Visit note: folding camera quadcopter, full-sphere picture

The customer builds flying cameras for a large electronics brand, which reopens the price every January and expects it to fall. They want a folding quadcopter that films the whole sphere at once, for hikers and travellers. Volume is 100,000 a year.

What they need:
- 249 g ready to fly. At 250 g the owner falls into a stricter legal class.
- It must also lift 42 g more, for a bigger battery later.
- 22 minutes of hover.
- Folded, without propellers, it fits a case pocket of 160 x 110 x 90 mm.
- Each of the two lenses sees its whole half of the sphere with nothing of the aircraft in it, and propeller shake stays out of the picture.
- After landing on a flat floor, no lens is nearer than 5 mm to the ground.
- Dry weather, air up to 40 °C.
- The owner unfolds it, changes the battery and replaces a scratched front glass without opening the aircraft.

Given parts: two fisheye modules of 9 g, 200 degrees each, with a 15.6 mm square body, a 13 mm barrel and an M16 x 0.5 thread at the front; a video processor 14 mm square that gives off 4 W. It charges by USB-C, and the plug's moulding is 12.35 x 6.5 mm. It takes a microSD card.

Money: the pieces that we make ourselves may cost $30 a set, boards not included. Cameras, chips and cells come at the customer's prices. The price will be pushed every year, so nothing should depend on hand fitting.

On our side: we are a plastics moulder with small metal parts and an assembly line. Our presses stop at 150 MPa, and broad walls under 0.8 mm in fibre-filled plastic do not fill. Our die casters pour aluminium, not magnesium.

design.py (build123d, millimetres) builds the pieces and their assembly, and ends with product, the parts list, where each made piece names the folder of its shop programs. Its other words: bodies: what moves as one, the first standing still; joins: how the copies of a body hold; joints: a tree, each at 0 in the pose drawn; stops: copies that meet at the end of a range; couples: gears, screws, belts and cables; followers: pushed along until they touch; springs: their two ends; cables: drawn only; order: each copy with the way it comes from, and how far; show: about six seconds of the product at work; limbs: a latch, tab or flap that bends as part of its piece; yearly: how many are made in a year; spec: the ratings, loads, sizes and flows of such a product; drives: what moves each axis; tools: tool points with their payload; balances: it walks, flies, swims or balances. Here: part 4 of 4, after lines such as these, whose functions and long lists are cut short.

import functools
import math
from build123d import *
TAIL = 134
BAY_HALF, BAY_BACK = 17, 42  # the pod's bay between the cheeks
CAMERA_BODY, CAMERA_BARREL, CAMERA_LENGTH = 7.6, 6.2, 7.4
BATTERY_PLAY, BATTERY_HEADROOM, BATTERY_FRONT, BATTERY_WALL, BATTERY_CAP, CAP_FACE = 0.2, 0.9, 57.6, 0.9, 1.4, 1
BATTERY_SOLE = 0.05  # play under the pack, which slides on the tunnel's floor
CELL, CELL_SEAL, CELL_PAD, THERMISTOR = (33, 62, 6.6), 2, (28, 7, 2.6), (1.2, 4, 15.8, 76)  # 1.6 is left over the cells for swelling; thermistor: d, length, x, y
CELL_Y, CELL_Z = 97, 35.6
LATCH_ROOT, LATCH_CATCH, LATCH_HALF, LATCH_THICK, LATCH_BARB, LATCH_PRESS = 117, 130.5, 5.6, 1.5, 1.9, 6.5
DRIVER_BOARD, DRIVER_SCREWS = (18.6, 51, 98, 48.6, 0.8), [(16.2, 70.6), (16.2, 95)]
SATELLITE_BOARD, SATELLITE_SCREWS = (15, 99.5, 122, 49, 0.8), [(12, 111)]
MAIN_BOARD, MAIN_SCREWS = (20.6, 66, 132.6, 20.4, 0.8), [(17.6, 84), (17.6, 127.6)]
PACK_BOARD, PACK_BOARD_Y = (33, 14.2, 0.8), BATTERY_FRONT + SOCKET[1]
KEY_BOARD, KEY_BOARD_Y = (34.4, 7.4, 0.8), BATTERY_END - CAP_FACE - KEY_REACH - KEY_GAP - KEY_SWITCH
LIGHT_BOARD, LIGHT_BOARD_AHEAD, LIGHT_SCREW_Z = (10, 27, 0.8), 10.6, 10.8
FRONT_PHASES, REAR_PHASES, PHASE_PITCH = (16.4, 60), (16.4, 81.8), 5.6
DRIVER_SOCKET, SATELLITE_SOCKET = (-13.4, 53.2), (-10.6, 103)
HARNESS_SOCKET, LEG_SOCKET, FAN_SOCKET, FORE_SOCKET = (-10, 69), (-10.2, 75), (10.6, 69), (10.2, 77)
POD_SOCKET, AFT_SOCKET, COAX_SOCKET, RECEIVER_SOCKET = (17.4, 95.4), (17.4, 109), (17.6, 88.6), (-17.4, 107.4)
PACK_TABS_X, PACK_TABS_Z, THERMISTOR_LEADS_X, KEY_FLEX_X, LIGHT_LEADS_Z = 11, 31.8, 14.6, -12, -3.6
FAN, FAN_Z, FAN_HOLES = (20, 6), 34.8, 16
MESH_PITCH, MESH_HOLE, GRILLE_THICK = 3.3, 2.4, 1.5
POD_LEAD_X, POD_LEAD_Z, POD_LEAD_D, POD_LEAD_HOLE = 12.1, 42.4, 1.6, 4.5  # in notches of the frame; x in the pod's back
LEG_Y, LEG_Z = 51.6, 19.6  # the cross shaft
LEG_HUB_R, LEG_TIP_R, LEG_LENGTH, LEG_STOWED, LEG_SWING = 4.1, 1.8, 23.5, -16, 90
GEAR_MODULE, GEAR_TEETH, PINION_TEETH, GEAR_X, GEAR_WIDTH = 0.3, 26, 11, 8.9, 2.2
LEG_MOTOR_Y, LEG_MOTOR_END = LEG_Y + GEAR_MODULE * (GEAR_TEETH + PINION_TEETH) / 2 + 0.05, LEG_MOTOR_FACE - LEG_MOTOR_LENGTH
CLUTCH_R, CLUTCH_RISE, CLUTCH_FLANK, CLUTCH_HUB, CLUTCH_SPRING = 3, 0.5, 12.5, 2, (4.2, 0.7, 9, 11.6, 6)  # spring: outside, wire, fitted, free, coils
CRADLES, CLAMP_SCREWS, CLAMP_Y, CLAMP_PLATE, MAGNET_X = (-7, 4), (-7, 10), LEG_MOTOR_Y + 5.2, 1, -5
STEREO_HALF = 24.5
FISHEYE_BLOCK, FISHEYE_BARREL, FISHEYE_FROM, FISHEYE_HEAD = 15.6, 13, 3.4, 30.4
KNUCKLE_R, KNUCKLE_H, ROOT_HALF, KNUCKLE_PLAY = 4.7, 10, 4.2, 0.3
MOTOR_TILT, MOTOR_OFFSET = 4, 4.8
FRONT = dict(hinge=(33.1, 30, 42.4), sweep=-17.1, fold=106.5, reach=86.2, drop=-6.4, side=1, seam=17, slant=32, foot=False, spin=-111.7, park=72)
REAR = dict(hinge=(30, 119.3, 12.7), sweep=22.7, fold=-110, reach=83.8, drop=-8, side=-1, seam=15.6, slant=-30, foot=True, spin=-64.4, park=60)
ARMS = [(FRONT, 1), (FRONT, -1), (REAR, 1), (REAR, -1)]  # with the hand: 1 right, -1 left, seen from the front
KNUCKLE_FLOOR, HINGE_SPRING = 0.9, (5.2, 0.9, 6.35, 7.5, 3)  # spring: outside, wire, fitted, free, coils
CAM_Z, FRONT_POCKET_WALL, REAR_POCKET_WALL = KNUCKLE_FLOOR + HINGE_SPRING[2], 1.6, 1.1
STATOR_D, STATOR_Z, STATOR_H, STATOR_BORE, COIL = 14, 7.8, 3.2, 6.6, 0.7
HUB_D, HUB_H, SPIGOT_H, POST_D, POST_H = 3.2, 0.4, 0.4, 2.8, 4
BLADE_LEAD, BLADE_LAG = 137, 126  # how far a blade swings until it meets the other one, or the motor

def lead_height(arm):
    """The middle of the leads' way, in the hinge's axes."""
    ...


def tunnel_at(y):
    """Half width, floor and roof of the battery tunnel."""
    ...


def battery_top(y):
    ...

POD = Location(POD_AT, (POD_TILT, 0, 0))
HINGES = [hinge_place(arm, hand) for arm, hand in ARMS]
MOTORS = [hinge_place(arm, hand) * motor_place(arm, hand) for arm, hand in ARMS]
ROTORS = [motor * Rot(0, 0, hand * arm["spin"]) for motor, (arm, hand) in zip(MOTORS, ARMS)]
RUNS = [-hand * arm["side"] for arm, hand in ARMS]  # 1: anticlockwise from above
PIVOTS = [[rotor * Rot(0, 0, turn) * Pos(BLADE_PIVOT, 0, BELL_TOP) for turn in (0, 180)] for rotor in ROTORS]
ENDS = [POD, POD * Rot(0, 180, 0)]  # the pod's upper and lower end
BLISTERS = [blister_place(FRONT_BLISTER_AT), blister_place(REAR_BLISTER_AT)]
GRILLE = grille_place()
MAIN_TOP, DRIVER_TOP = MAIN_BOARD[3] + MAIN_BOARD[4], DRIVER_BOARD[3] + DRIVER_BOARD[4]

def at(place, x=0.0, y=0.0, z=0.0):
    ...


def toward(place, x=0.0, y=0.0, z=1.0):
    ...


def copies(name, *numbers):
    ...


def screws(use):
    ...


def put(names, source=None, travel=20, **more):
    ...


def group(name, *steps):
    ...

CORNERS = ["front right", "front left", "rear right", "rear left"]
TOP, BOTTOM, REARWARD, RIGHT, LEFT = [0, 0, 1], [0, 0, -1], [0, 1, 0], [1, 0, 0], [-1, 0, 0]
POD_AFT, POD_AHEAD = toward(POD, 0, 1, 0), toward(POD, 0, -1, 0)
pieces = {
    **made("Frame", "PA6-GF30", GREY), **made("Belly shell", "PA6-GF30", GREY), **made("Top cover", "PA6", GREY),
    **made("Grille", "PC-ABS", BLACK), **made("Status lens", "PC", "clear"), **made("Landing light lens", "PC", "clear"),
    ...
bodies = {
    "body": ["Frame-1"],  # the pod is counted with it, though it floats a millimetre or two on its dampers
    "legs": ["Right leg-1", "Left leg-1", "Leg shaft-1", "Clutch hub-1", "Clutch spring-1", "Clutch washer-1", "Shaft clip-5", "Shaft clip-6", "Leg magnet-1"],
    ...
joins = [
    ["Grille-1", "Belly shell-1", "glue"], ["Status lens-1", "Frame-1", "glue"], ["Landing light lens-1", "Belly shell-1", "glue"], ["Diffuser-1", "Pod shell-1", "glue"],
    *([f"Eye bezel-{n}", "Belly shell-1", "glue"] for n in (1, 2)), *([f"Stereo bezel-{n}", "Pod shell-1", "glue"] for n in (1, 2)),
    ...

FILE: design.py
joints = [
    {"name": "legs", "type": "hinge", "on": "body", "moves": "legs", "at": [0, LEG_Y, LEG_Z], "axis": LEFT, "range": [0, LEG_SWING], "lifted": True},
    {"name": "clutch", "type": "slide", "on": "legs", "moves": "leg gear", "at": [GEAR_X, LEG_Y, LEG_Z], "axis": RIGHT, "range": [-CLUTCH_RISE, 0.1]},  # the gear also turns on the shaft as it ratchets
    {"name": "leg pinion", "type": "hinge", "on": "body", "moves": "leg pinion", "at": [GEAR_X, LEG_MOTOR_Y, LEG_Z], "axis": LEFT},
    {"name": "fan", "type": "hinge", "on": "body", "moves": "fan", "at": at(GRILLE, z=GRILLE_THICK + FAN[1] / 2), "axis": toward(GRILLE, z=-1)},
    {"name": "battery", "type": "slide", "on": "body", "moves": "battery", "at": [0, CELL_Y, CELL_Z], "axis": REARWARD, "range": [0, 80], "comes_out": True,
     "holds_by": ["Battery case-1", "Frame-1"], "after": {"latch": LATCH_PRESS}},  # the latch's barbs catch in the roof
]
stops = [{"joint": "legs", "at": LEG_SWING, "between": ["Right leg-1", "Belly shell-1"]}, {"joint": "battery", "at": 0, "between": ["Battery cap-1", "Frame-1"]}]
drives = [
    {"joint": "legs", "by": ["Leg motor-1", "Leg motor shaft-1"], "rated": 0.055, "peak": 0.075, "speed": 70},
    {"joint": "fan", "by": ["Fan frame-1", "Fan impeller-1"], "rated": 0.0001, "peak": 0.0002, "speed": 90000},
]
followers = [{"joint": "clutch", "between": ["Leg gear-1", "Clutch hub-1"], "toward": 1}]
springs = [{"copy": "Clutch spring-1", "from": ["legs", [GEAR_X - CLUTCH_SPRING[2], LEG_Y, LEG_Z]], "to": ["leg gear", [GEAR_X, LEG_Y, LEG_Z]]}]
arm_groups, arm_steps, blade_steps = [], [], []

for k, (corner, (arm, hand), hinge, motor) in enumerate(zip(CORNERS, ARMS, HINGES, MOTORS)):
    n, up, down = k + 1, toward(motor), toward(motor, z=-1)
    root, tube = f"{corner.capitalize()} root-1", f"{corner.capitalize()} tube-1"
    one = lambda name: f"{name}-{n}"
    outers, inners = (copies(f"Bearing {ring} ring", 2 * n - 1, 2 * n) for ring in ("outer", "inner"))
    motor_fixings, blade_fixings = copies("Motor screw", 3 * n - 2, 3 * n - 1, 3 * n), copies("Blade screw", 2 * n - 1, 2 * n)
    blades = copies("Anticlockwise blade" if RUNS[k] > 0 else "Clockwise blade", *((1, 2) if arm is FRONT else (3, 4)))
    aerial = copies("Antenna", n) if arm is FRONT else []
    bodies[f"{corner} arm"] = [root, tube, *aerial, *outers, *motor_fixings, *map(one, ("Motor cap", "Motor base", "Stator core", "Stator winding", "Hinge spring"))]
    bodies[f"{corner} cam"] = [one("Hinge cam")]
    bodies[f"{corner} rotor"] = [*inners, *blade_fixings, *map(one, ("Motor top", "Magnet ring", "Motor shaft", "Shaft clip"))]
    joins += [
        [root, tube, "glue"], [one("Stator core"), one("Motor base"), "glue"], [one("Magnet ring"), one("Motor top"), "glue"], *([name, root, "glue"] for name in aerial),
        [one("Motor shaft"), one("Motor top"), "press"], *([ring, one("Motor base"), "press"] for ring in outers),
        [inners[1], one("Motor shaft"), "press"],  # only a light push fit: hub and clip hold both bearings
        [one("Motor cap"), tube, "glue"],  # adhesive film, so that it is prised off to reach the motor's screws
    ]
    joints += [
        {"name": f"{corner} fold", "type": "hinge", "on": "body", "moves": f"{corner} arm", "at": at(hinge, z=KNUCKLE_H / 2), "axis": [0, 0, hand * arm["side"]], "range": [0, abs(arm["fold"])],
         "holds_by": [one("Hinge cam"), one("Hinge pin")], "after": {f"{corner} rotor": arm["park"]}},
        {"name": f"{corner} cam", "type": "slide", "on": f"{corner} arm", "moves": f"{corner} cam", "at": at(hinge, z=CAM_Z), "axis": TOP, "range": [-1, 0.2]},
        {"name": f"{corner} rotor", "type": "hinge", "on": f"{corner} arm", "moves": f"{corner} rotor", "at": at(motor, z=STATOR_Z), "axis": toward(motor, z=RUNS[k])},
    ]
    for j, (blade, pivot) in enumerate(zip(blades, PIVOTS[k]), 1):
        bodies[f"{corner} blade {j}"] = [blade]
        joints.append({"name": f"{corner} blade {j}", "type": "hinge", "on": f"{corner} rotor", "moves": f"{corner} blade {j}", "at": at(pivot, z=POST_H / 2), "axis": toward(motor, z=RUNS[k]),
                       "range": [-BLADE_LAG, BLADE_LEAD], "holds_by": "load"})  # it swings free, and the spin pulls it straight
    stops += [{"joint": f"{corner} fold", "at": end, "between": [root, "Frame-1"]} for end in (0, abs(arm["fold"]))]
    followers.append({"joint": f"{corner} cam", "between": [one("Hinge cam"), one("Hinge pin")], "toward": 1})
    springs.append({"copy": one("Hinge spring"), "from": [f"{corner} arm", at(hinge, z=KNUCKLE_FLOOR)], "to": [f"{corner} cam", at(hinge, z=KNUCKLE_FLOOR + HINGE_SPRING[2])]})
    drives.append({"joint": f"{corner} rotor", "by": [one("Stator core"), one("Magnet ring")], "rated": 0.012, "peak": 0.022, "speed": 66000})
    arm_groups += [
        group(f"{corner} bell", put(one("Motor top")), put(one("Motor shaft"), down), put(one("Magnet ring"), down)),
        group(f"{corner} motor", put(one("Motor base")), put([outers[0], inners[0]], down), put([outers[1], inners[1]], up), put([one("Stator core"), one("Stator winding")], up),
              put(f"@{corner} bell", up), put(one("Shaft clip"), toward(ROTORS[k], -1, 0, 0))),
        group(f"{corner} knuckle", put(root), *(put(name, toward(motor, 1, 0, 0), 40) for name in aerial), put(one("Hinge spring"), TOP), put(one("Hinge cam"), TOP)),
        group(f"{corner} arm", put(tube), put(f"@{corner} motor", up), put(motor_fixings, down), put(one("Motor cap"), down), put(f"@{corner} knuckle", toward(motor, -1, 0, 0), 45)),
    ]
    arm_steps += [put(f"@{corner} arm", BOTTOM, 60), put(one("Hinge pin"), TOP), put(one("Hinge bush"), BOTTOM), *([put(f"Retainer screw-{n - 2}", BOTTOM)] if arm is REAR else [])]
    blade_steps += [put(blades, up), put(blade_fixings, up)]

# The motor wires are drawn through tube and root before these are glued. The belly's leads have loops, and are plugged while it hangs 50 under the frame.
# The cells' tabs are welded to the pack board before both go into the case. The clutch comes slack on a loading pin, which the shaft drives out;
# a fork then squeezes its spring, and the second clip goes in.
order = [
    *arm_groups,
    *(group(f"outer lens {n}", put(f"Lens ring-{n}"), put(f"Outer lens-{n}", toward(end))) for n, end in enumerate(ENDS, 1)),
    group("optics", put("Optical carrier-1"), put(copies("Fisheye module", 1, 2), POD_AFT), put(copies("Vision camera", 1, 2), POD_AHEAD), put("Light board-1", POD_AHEAD), put(copies("Light screw", 1, 2), POD_AHEAD)),
    group("pod back", put("Pod back-1"), put(copies("Damper", 1, 3), RIGHT), put(copies("Damper", 2, 4), LEFT)),
    group("pod", put("Pod shell-1"), put("Diffuser-1", POD_AHEAD), put("@optics", POD_AFT, 40), put("@pod back", POD_AFT), put(screws("pod"), POD_AFT), put(copies("Stereo bezel", 1, 2), POD_AHEAD),
          *(put(f"@outer lens {n}", toward(end)) for n, end in enumerate(ENDS, 1))),
    group("driver", put("Driver board-1"), put("Battery plug-1", BOTTOM)),
    group("satellite", put("Satellite board-1"), put("Patch antenna-1", TOP)),
    group("main board", put("Main board-1"), put("Processor-1", BOTTOM), put(copies("Shield can", 1, 2, 3), TOP), put("Thermal pad-1", BOTTOM)),
    group("sensors", put("Heat sink-1"), put(["Vision camera-3", "Vision camera-4", "Infrared ranger-1", "Landing light-1"], toward(BLISTERS[0], z=-1)), put(copies("Fins", 1, 2), BOTTOM)),
    group("intake", put("Grille-1"), put(["Fan frame-1", "Fan impeller-1"], toward(GRILLE)), put(screws("fan"), toward(GRILLE, z=-1))),
    group("leg motor", put(["Leg motor-1", "Leg motor shaft-1"]), put("Leg pinion-1", RIGHT)),
    group("clutch", put("Leg gear-1"), put("Clutch hub-1", RIGHT), put("Clutch spring-1", LEFT), put("Clutch washer-1", LEFT)),
    group("clamp", put("Motor clamp-1"), put("Hall sensor-1", BOTTOM)),
    group("belly", put("Belly shell-1"), put("Landing light lens-1", toward(BLISTERS[1])), put("@leg motor", TOP, 40), put("@clutch", path=[[0, -1, 0.4], [0, 0, 40]]), put("Leg magnet-1", TOP, 40),
          put("Leg shaft-1", LEFT, 60), put("Shaft clip-6", TOP, 30), put("Shaft clip-5", TOP, 30), put("Right leg-1", RIGHT), put("Left leg-1", LEFT), put("@clamp", TOP, 30), put(screws("clamp"), TOP), put("@intake", TOP, 40)),
    group("battery cap", put("Battery cap-1"), put("Power key-1", [0, -1, 0]), put("Key board-1", [0, -1, 0]), put("Cell pad-1", [0, -1, 0])),
    group("pack board", put("Pack board-1"), put("Battery socket-1", [0, -1, 0])),
    group("cells", put("Cell-1"), put("Cell-2", TOP), put("Cell thermistor-1", RIGHT), put("Cell thermistor-2", LEFT), put("@pack board", [0, -1, 0])),
    group("battery", put("Battery case-1"), put("@cells", REARWARD, 85), put("@battery cap", REARWARD, 25)),
    put("Frame-1"), put("Eject spring-1", REARWARD, 90), *arm_steps,
    put("@driver", TOP), put(screws("driver"), TOP), put("@satellite", TOP), put(screws("satellite"), TOP), put("Top cover-1", TOP, 45), put(screws("cover") + screws("tail"), BOTTOM, 45),
    put("@main board", path=[[0, -1.4, 0], [0, 0, -30]]), put("@sensors", BOTTOM, 30), put(copies("Sink screw", 1, 2, 3, 4), BOTTOM), put("Status lens-1", REARWARD), put("@pod", BOTTOM, 80), put("@belly", BOTTOM, 50),
    put(copies("Hinge screw", 1, 2) + copies("Belly screw", 1, 2), BOTTOM), put(copies("Eye bezel", 1, 2), toward(BLISTERS[0], z=-1)),
    *blade_steps, put("@battery", REARWARD, 85),
]

# ---------------------------------------------------------------- leads
# Pack, 7.2 V, good for 30 A: two cells > tabs > pack board (30 A fuse, shunt, monitor with balancing and temperature cut-off) > socket > plug > switch on the driver board.
#   Full thrust draws 20.5 A, the peak 25. Two thermistors lie on the cells, for the monitor and for the charger; a flex leads to the key board.
# Rotors, 5.6 A peak each, limited over a shunt: three half bridges on the driver board > three wires through the hinge; sensorless, braked electrically.
# Main board, 7.2 V, 2.5 A, over the harness. Its rails: 0.8 V 6 A (processor), 1.1 V and 1.8 V 2 A (memory, flash, camera ports), 5 V 2 A and 3.3 V 2 A.
# USB-C, 5 V 2 A: charger > harness > the pack's side of the battery switch, so that the aircraft stays off.
# 5 V: fan (transistor, 0.08 A), front light (transistor, 0.1 A, in the lower pod lead).
# 3.3 V: leg motor (bridge of four transistors, 0.2 A), four pod cameras and the pod's gyro (two branched pod leads of 30 cores), belly cameras, ranger and landing light (two flexes of 14),
#   Hall sensor, satellite board, radio (two coaxial leads).
# Stop: the controller's brake button acts by radio; the pack's key opens the battery switch.
# A flat or many-core lead is drawn as one round cable, without its plug

def cable(d, finish, *stations):
    """Through (body, point) stations; at each it points between its neighbours."""
    points = [Vector(point) for _, point in stations]
    chords = [(b - a) / (b - a).length ** 2 for a, b in zip(points, points[1:])]
    ways = [chords[0], *(a + b for a, b in zip(chords, chords[1:])), chords[-1]]
    return {"d": d, "finish": finish, "through": [[body, [round(v, 2) for v in point], [round(v, 3) for v in way.normalized()]] for (body, _), point, way in zip(stations, points, ways)]}


def on(body, *points, place=Location(), hand=1):
    return [(body, at(place, hand * x, y, z)) for x, y, z in points]


def twin(d, apart, *points, place=Location()):
    """A red and a black wire side by side."""
    return [cable(d, finish, *on("body", *(Vector(point) + Vector(apart) * way for point in points), place=place)) for way, finish in ((0.5, "red rubber"), (-0.5, "black rubber"))]


def motor_wire(k, layer):
    """The three wires of a motor lie one above the other."""
    (arm, hand), body = ARMS[k], f"{CORNERS[k]} arm"
    side, level = hand * arm["side"], lead_height(arm)
    in_tube = [(x, side * y, z + layer) for x, y, z in ((-4.6, 4, 4.3), (-8.4, 4.3, 3.7), (-19, MOTOR_OFFSET, 4.3))]
    in_root = [(x, side * y, z + layer) for x, y, z in ((26, 0, level), (11.4, 0.3, level + 0.4), (6.6, 1.3, 4.8), (3.2, 3.3, 5), (0, 4.35, 5))]
    if arm is FRONT:
        x, y = FRONT_PHASES[0], FRONT_PHASES[1] + layer * PHASE_PITCH
        inside = [(29.6, 35.2, 47.4 + layer), (25, 37.6, 47.6 + layer), (21, 45, 49.8 + layer), (x + 1.4, y - 4.4, 51.4 + layer * 0.8), (x, y, DRIVER_TOP + 0.4)]
    else:
        x, y = REAR_PHASES[0], REAR_PHASES[1] + layer * PHASE_PITCH
        inside = [(27.6, 114.4, 17.7 + layer), (23.4, 111, 18.2 + layer), (22.2, 101 + layer * 0.7, 23 + layer * 0.7), (21.8, 96.6 + layer * 1.1, 32), (20.9, y + 8.6, 46.4), (19, y + 3.6, 51), (x, y, DRIVER_TOP + 0.4)]
    return cable(0.95, "black rubber", *on(body, *in_tube, place=MOTORS[k]), *on(body, *in_root, place=HINGES[k]), *on("body", *inside, hand=hand))


def coax(k):
    hand = ARMS[k][1]
    in_root = [(x, hand * y, 5) for x, y in ((FRONT["seam"] + 0.4, 1.4), (11, 1.4), (6.8, 2.5), (0.4, 5.4))]
    inside = [(29.8, 36.3, 47.4), (26.4, 37.9, 47.2), (24.4, 41, 45.6), (21.2, 60, 34), (21.6, 76, 27.6), (22.4, 83.4, 22.4), (21.2, 87.2, 19), (*COAX_SOCKET, UNDER_MAIN)]
    return cable(0.8, "grey rubber", *on(f"{CORNERS[k]} arm", *in_root, place=HINGES[k]), *on("body", *inside, hand=hand))


def pod_leads(hand):
    """The right lead serves the lower end of the pod, the left one the upper."""
    end = lambda *points: on("body", *((x, y, -hand * z) for x, y, z in points), place=POD, hand=hand)
    inside = [(POD_LEAD_X, BAY_BACK - 1, POD_LEAD_Z), (POD_LEAD_X + 0.5, 45, POD_LEAD_Z), (18.6, 50.6, 40), (21.4, 58, 36.6), (20.9, 75, 30.4), (21.1, 87.6, 24.4), (21.9, 91.4, 20.4), (20.4, 94.2, 18.6), (*POD_SOCKET, UNDER_MAIN - 0.4)]
    return [cable(POD_LEAD_D, "black rubber", *end((POD_LEAD_HOLE, -2, FISHEYE_FROM - 0.8), (POD_LEAD_HOLE, 6, 0.2), (POD_LEAD_HOLE, 11, 0)), *on("body", *inside, hand=hand)),
            cable(0.4, FLEX, *end((4, -14, STEREO_HALF - 3), (6, -11, 16), (5.8, -10, 7), (3.6, -9.6, 3), (2.8, -7, 2.6), (POD_LEAD_HOLE, -2, FISHEYE_FROM - 0.8)))]


def service_loop(hand, z, socket, pin=(0, 0)):
    """Aft along the belly's floor, round, and forward again to a pin of a socket."""
    x, y = socket[0] + pin[0], socket[1] + pin[1]
    return [(hand * u, v, z) for u, v in ((15.2, 72), (15.4, 82), (15.4, 90), (13, 93), (10.6, 90), (10.4, 83))] + [(x, y + 4, z + 2), (x, y, UNDER_MAIN)]


FLEX, UNDER_MAIN, PACK_Y = "#c07a20 plastic", MAIN_BOARD[3] - 1, PACK_BOARD_Y + PACK_BOARD[2]
SATELLITE_WAY = [(*SATELLITE_SOCKET, SATELLITE_BOARD[3] - 1), (-17.6, 102.4, 47.7), (-20.1, 101.8, 46.4), (-20.5, 101.2, 42), (-20.5, 99.8, 30), (-21.2, 102, 23.6), (-21.2, 105.6, 19.6), (*RECEIVER_SOCKET, UNDER_MAIN)]
SEAM_Z = [tunnel_at(y)[1] + BATTERY_SOLE + BATTERY_WALL + 0.02 + CELL[2] for y in (CELL_Y - CELL[1] / 2, CELL_Y + CELL[1] / 2)]  # between the cells, at their two ends
cables = [
    *(motor_wire(k, layer) for k in range(4) for layer in (-1, 0, 1)), coax(0), coax(1), *pod_leads(1), *pod_leads(-1),
    *twin(0.5, (1, 0, 0), (0, -LIGHT_BOARD_AHEAD, LIGHT_LEADS_Z), (0.4, -7.6, -2.4), (POD_LEAD_HOLE - 0.4, -2, 0.8 - FISHEYE_FROM), place=POD),
    cable(1.4, "red rubber", *on("body", (*DRIVER_SOCKET, DRIVER_BOARD[3] - 1), (-13.4, 52.4, 32), (-13.4, 53.6, 26.8), (-13.2, 58.4, 25), (-12.4, 62.8, 23), (-11.4, 65, 19.4), (*HARNESS_SOCKET, UNDER_MAIN - 0.3))),
    cable(0.6, "red rubber", *on("body", (LEG_MOTOR_END, LEG_MOTOR_Y + 1.6, LEG_Z), (-15, 61, 18.4), *service_loop(-1, 14.2, LEG_SOCKET, (-1.8, -0.8)))),
    cable(0.6, "black rubber", *on("body", (LEG_MOTOR_END, LEG_MOTOR_Y - 1.6, LEG_Z - 0.8), (-15.2, 57.4, 17.8), (-15.2, 63, 16.2), *service_loop(-1, 13.4, LEG_SOCKET, (-0.6, 0.8)))),
    cable(0.5, FLEX, *on("body", (MAGNET_X - 1.5, LEG_Y + 0.4, 22.1), (-12, 52.8, 22), (-14.4, 54.2, 21), (-15.4, 57, 20.2), (-15.2, 63, 18.6), *service_loop(-1, 15, LEG_SOCKET, (1.4, 0)))),
    *twin(0.6, (1, 0, 0.8), (8.6, 50.6, 25.4), (13.2, 53.6, 25), (14.3, 59, 24.8), (14.3, 62.6, 22.6), (14.6, 65.4, 17.6), *service_loop(1, 14, FAN_SOCKET)),
    *twin(0.7, (0, 0.9, 0), *SATELLITE_WAY),
    cable(0.3, FLEX, *on("body", (CAMERA_BODY / 2, 77, 15.6), (6.6, 77.2, 16.6), (*FORE_SOCKET, UNDER_MAIN))),
    cable(0.3, FLEX, *on("body", (6, 86.8, 14.6), (7, 82, 15.6), (8, 79.6, 17), (*FORE_SOCKET, UNDER_MAIN))),
    cable(0.3, FLEX, *on("body", (CAMERA_BODY / 2, 118.4, 10), (9, 116, 10.4), (14.6, 112.4, 11), (16.8, 110, 15), (*AFT_SOCKET, UNDER_MAIN))),
    cable(0.3, FLEX, *on("body", (2.5, 106.6, 10.6), (9, 107, 10.7), (14.6, 107.6, 11.1), (16.8, 108.4, 15), (*AFT_SOCKET, UNDER_MAIN))),
    *(cable(0.2, "nickel", *on("battery", (x, CELL_Y - CELL[1] / 2 - CELL_SEAL, z), (x, PACK_Y + 0.5, (z + PACK_TABS_Z) / 2), (x, PACK_Y, PACK_TABS_Z)))
      for x, z in ((-PACK_TABS_X, 31.4), (1, 31.4), (-1, 38.1), (PACK_TABS_X, 38.1))),
    *(cable(0.3, "black rubber", *on("battery", (THERMISTOR[2], THERMISTOR[3] - THERMISTOR[1] / 2, SEAM_Z[0]), (THERMISTOR[2], 66, SEAM_Z[0]), (THERMISTOR_LEADS_X, PACK_Y, CELL_Z), hand=hand)) for hand in (1, -1)),
    cable(0.2, FLEX, *on("battery", (0, PACK_Y, 40.6), (-1, 66.4, 41.6), *((KEY_FLEX_X, y, z) for y, z in ((90, 41.4), (127.6, 41.1), (129.6, 40.2), (KEY_BOARD_Y - KEY_BOARD[2], 39.2))))),
]

every = lambda joint, value: {f"{corner} {joint}": value(arm) for corner, (arm, _) in zip(CORNERS, ARMS)}
swung = lambda angle: {f"{corner} blade {j}": angle for corner in CORNERS for j in (1, 2)}

product = {
    "name": "Folding 360-degree camera quadcopter",
    "yearly": 100000,
    "pieces": pieces, "bodies": bodies, "joins": joins, "joints": joints, "stops": stops, "followers": followers, "springs": springs, "drives": drives,
    "couples": [{"follows": "leg pinion", "drive": "legs", "ratio": -GEAR_TEETH / PINION_TEETH, "between": ["Leg pinion-1", "Leg gear-1"]}],
    "limbs": [{"name": "latch", "of": "Battery case-1", "box": [[-LATCH_HALF - 0.3, LATCH_ROOT + 1, 43], [LATCH_HALF + 0.3, TAIL + 3, 49]], "at": [0, LATCH_ROOT + 1, battery_top(LATCH_ROOT) - BATTERY_WALL + LATCH_THICK / 2],
               "axis": LEFT, "range": [0, LATCH_PRESS]}],
    "tools": [{"on": "Frame-1", "at": [0, CELL_Y, CELL_Z], "payload_kg": 0.042}],  # no load is rated: this is what the large battery weighs more
    "balances": True,  # it flies; on the ground it stands on its two legs and the rear arms' feet
    "cables": cables,
    "order": order,
    "show": [
        {"move": every("rotor", lambda arm: arm["park"]), "seconds": 0.4},
        {"move": every("fold", lambda arm: abs(arm["fold"])), "seconds": 1},
        {"move": every("fold", lambda arm: 0), "seconds": 1},
        {"move": {"legs": LEG_SWING, **swung(-70)}, "light": True, "seconds": 0.9},
        {"move": {**every("rotor", lambda arm: 1080), **swung(0), "fan": 1080}, "seconds": 1.2, "steady": True},
        {"move": {**every("rotor", lambda arm: 2880), "fan": 2880, "legs": 0}, "seconds": 1.8, "steady": True},
    ],
    "spec": {"size": [None, None, 81.4], "grams": 249, "volts": 7.2, "watts": 46, "run_hours": 0.31},
}
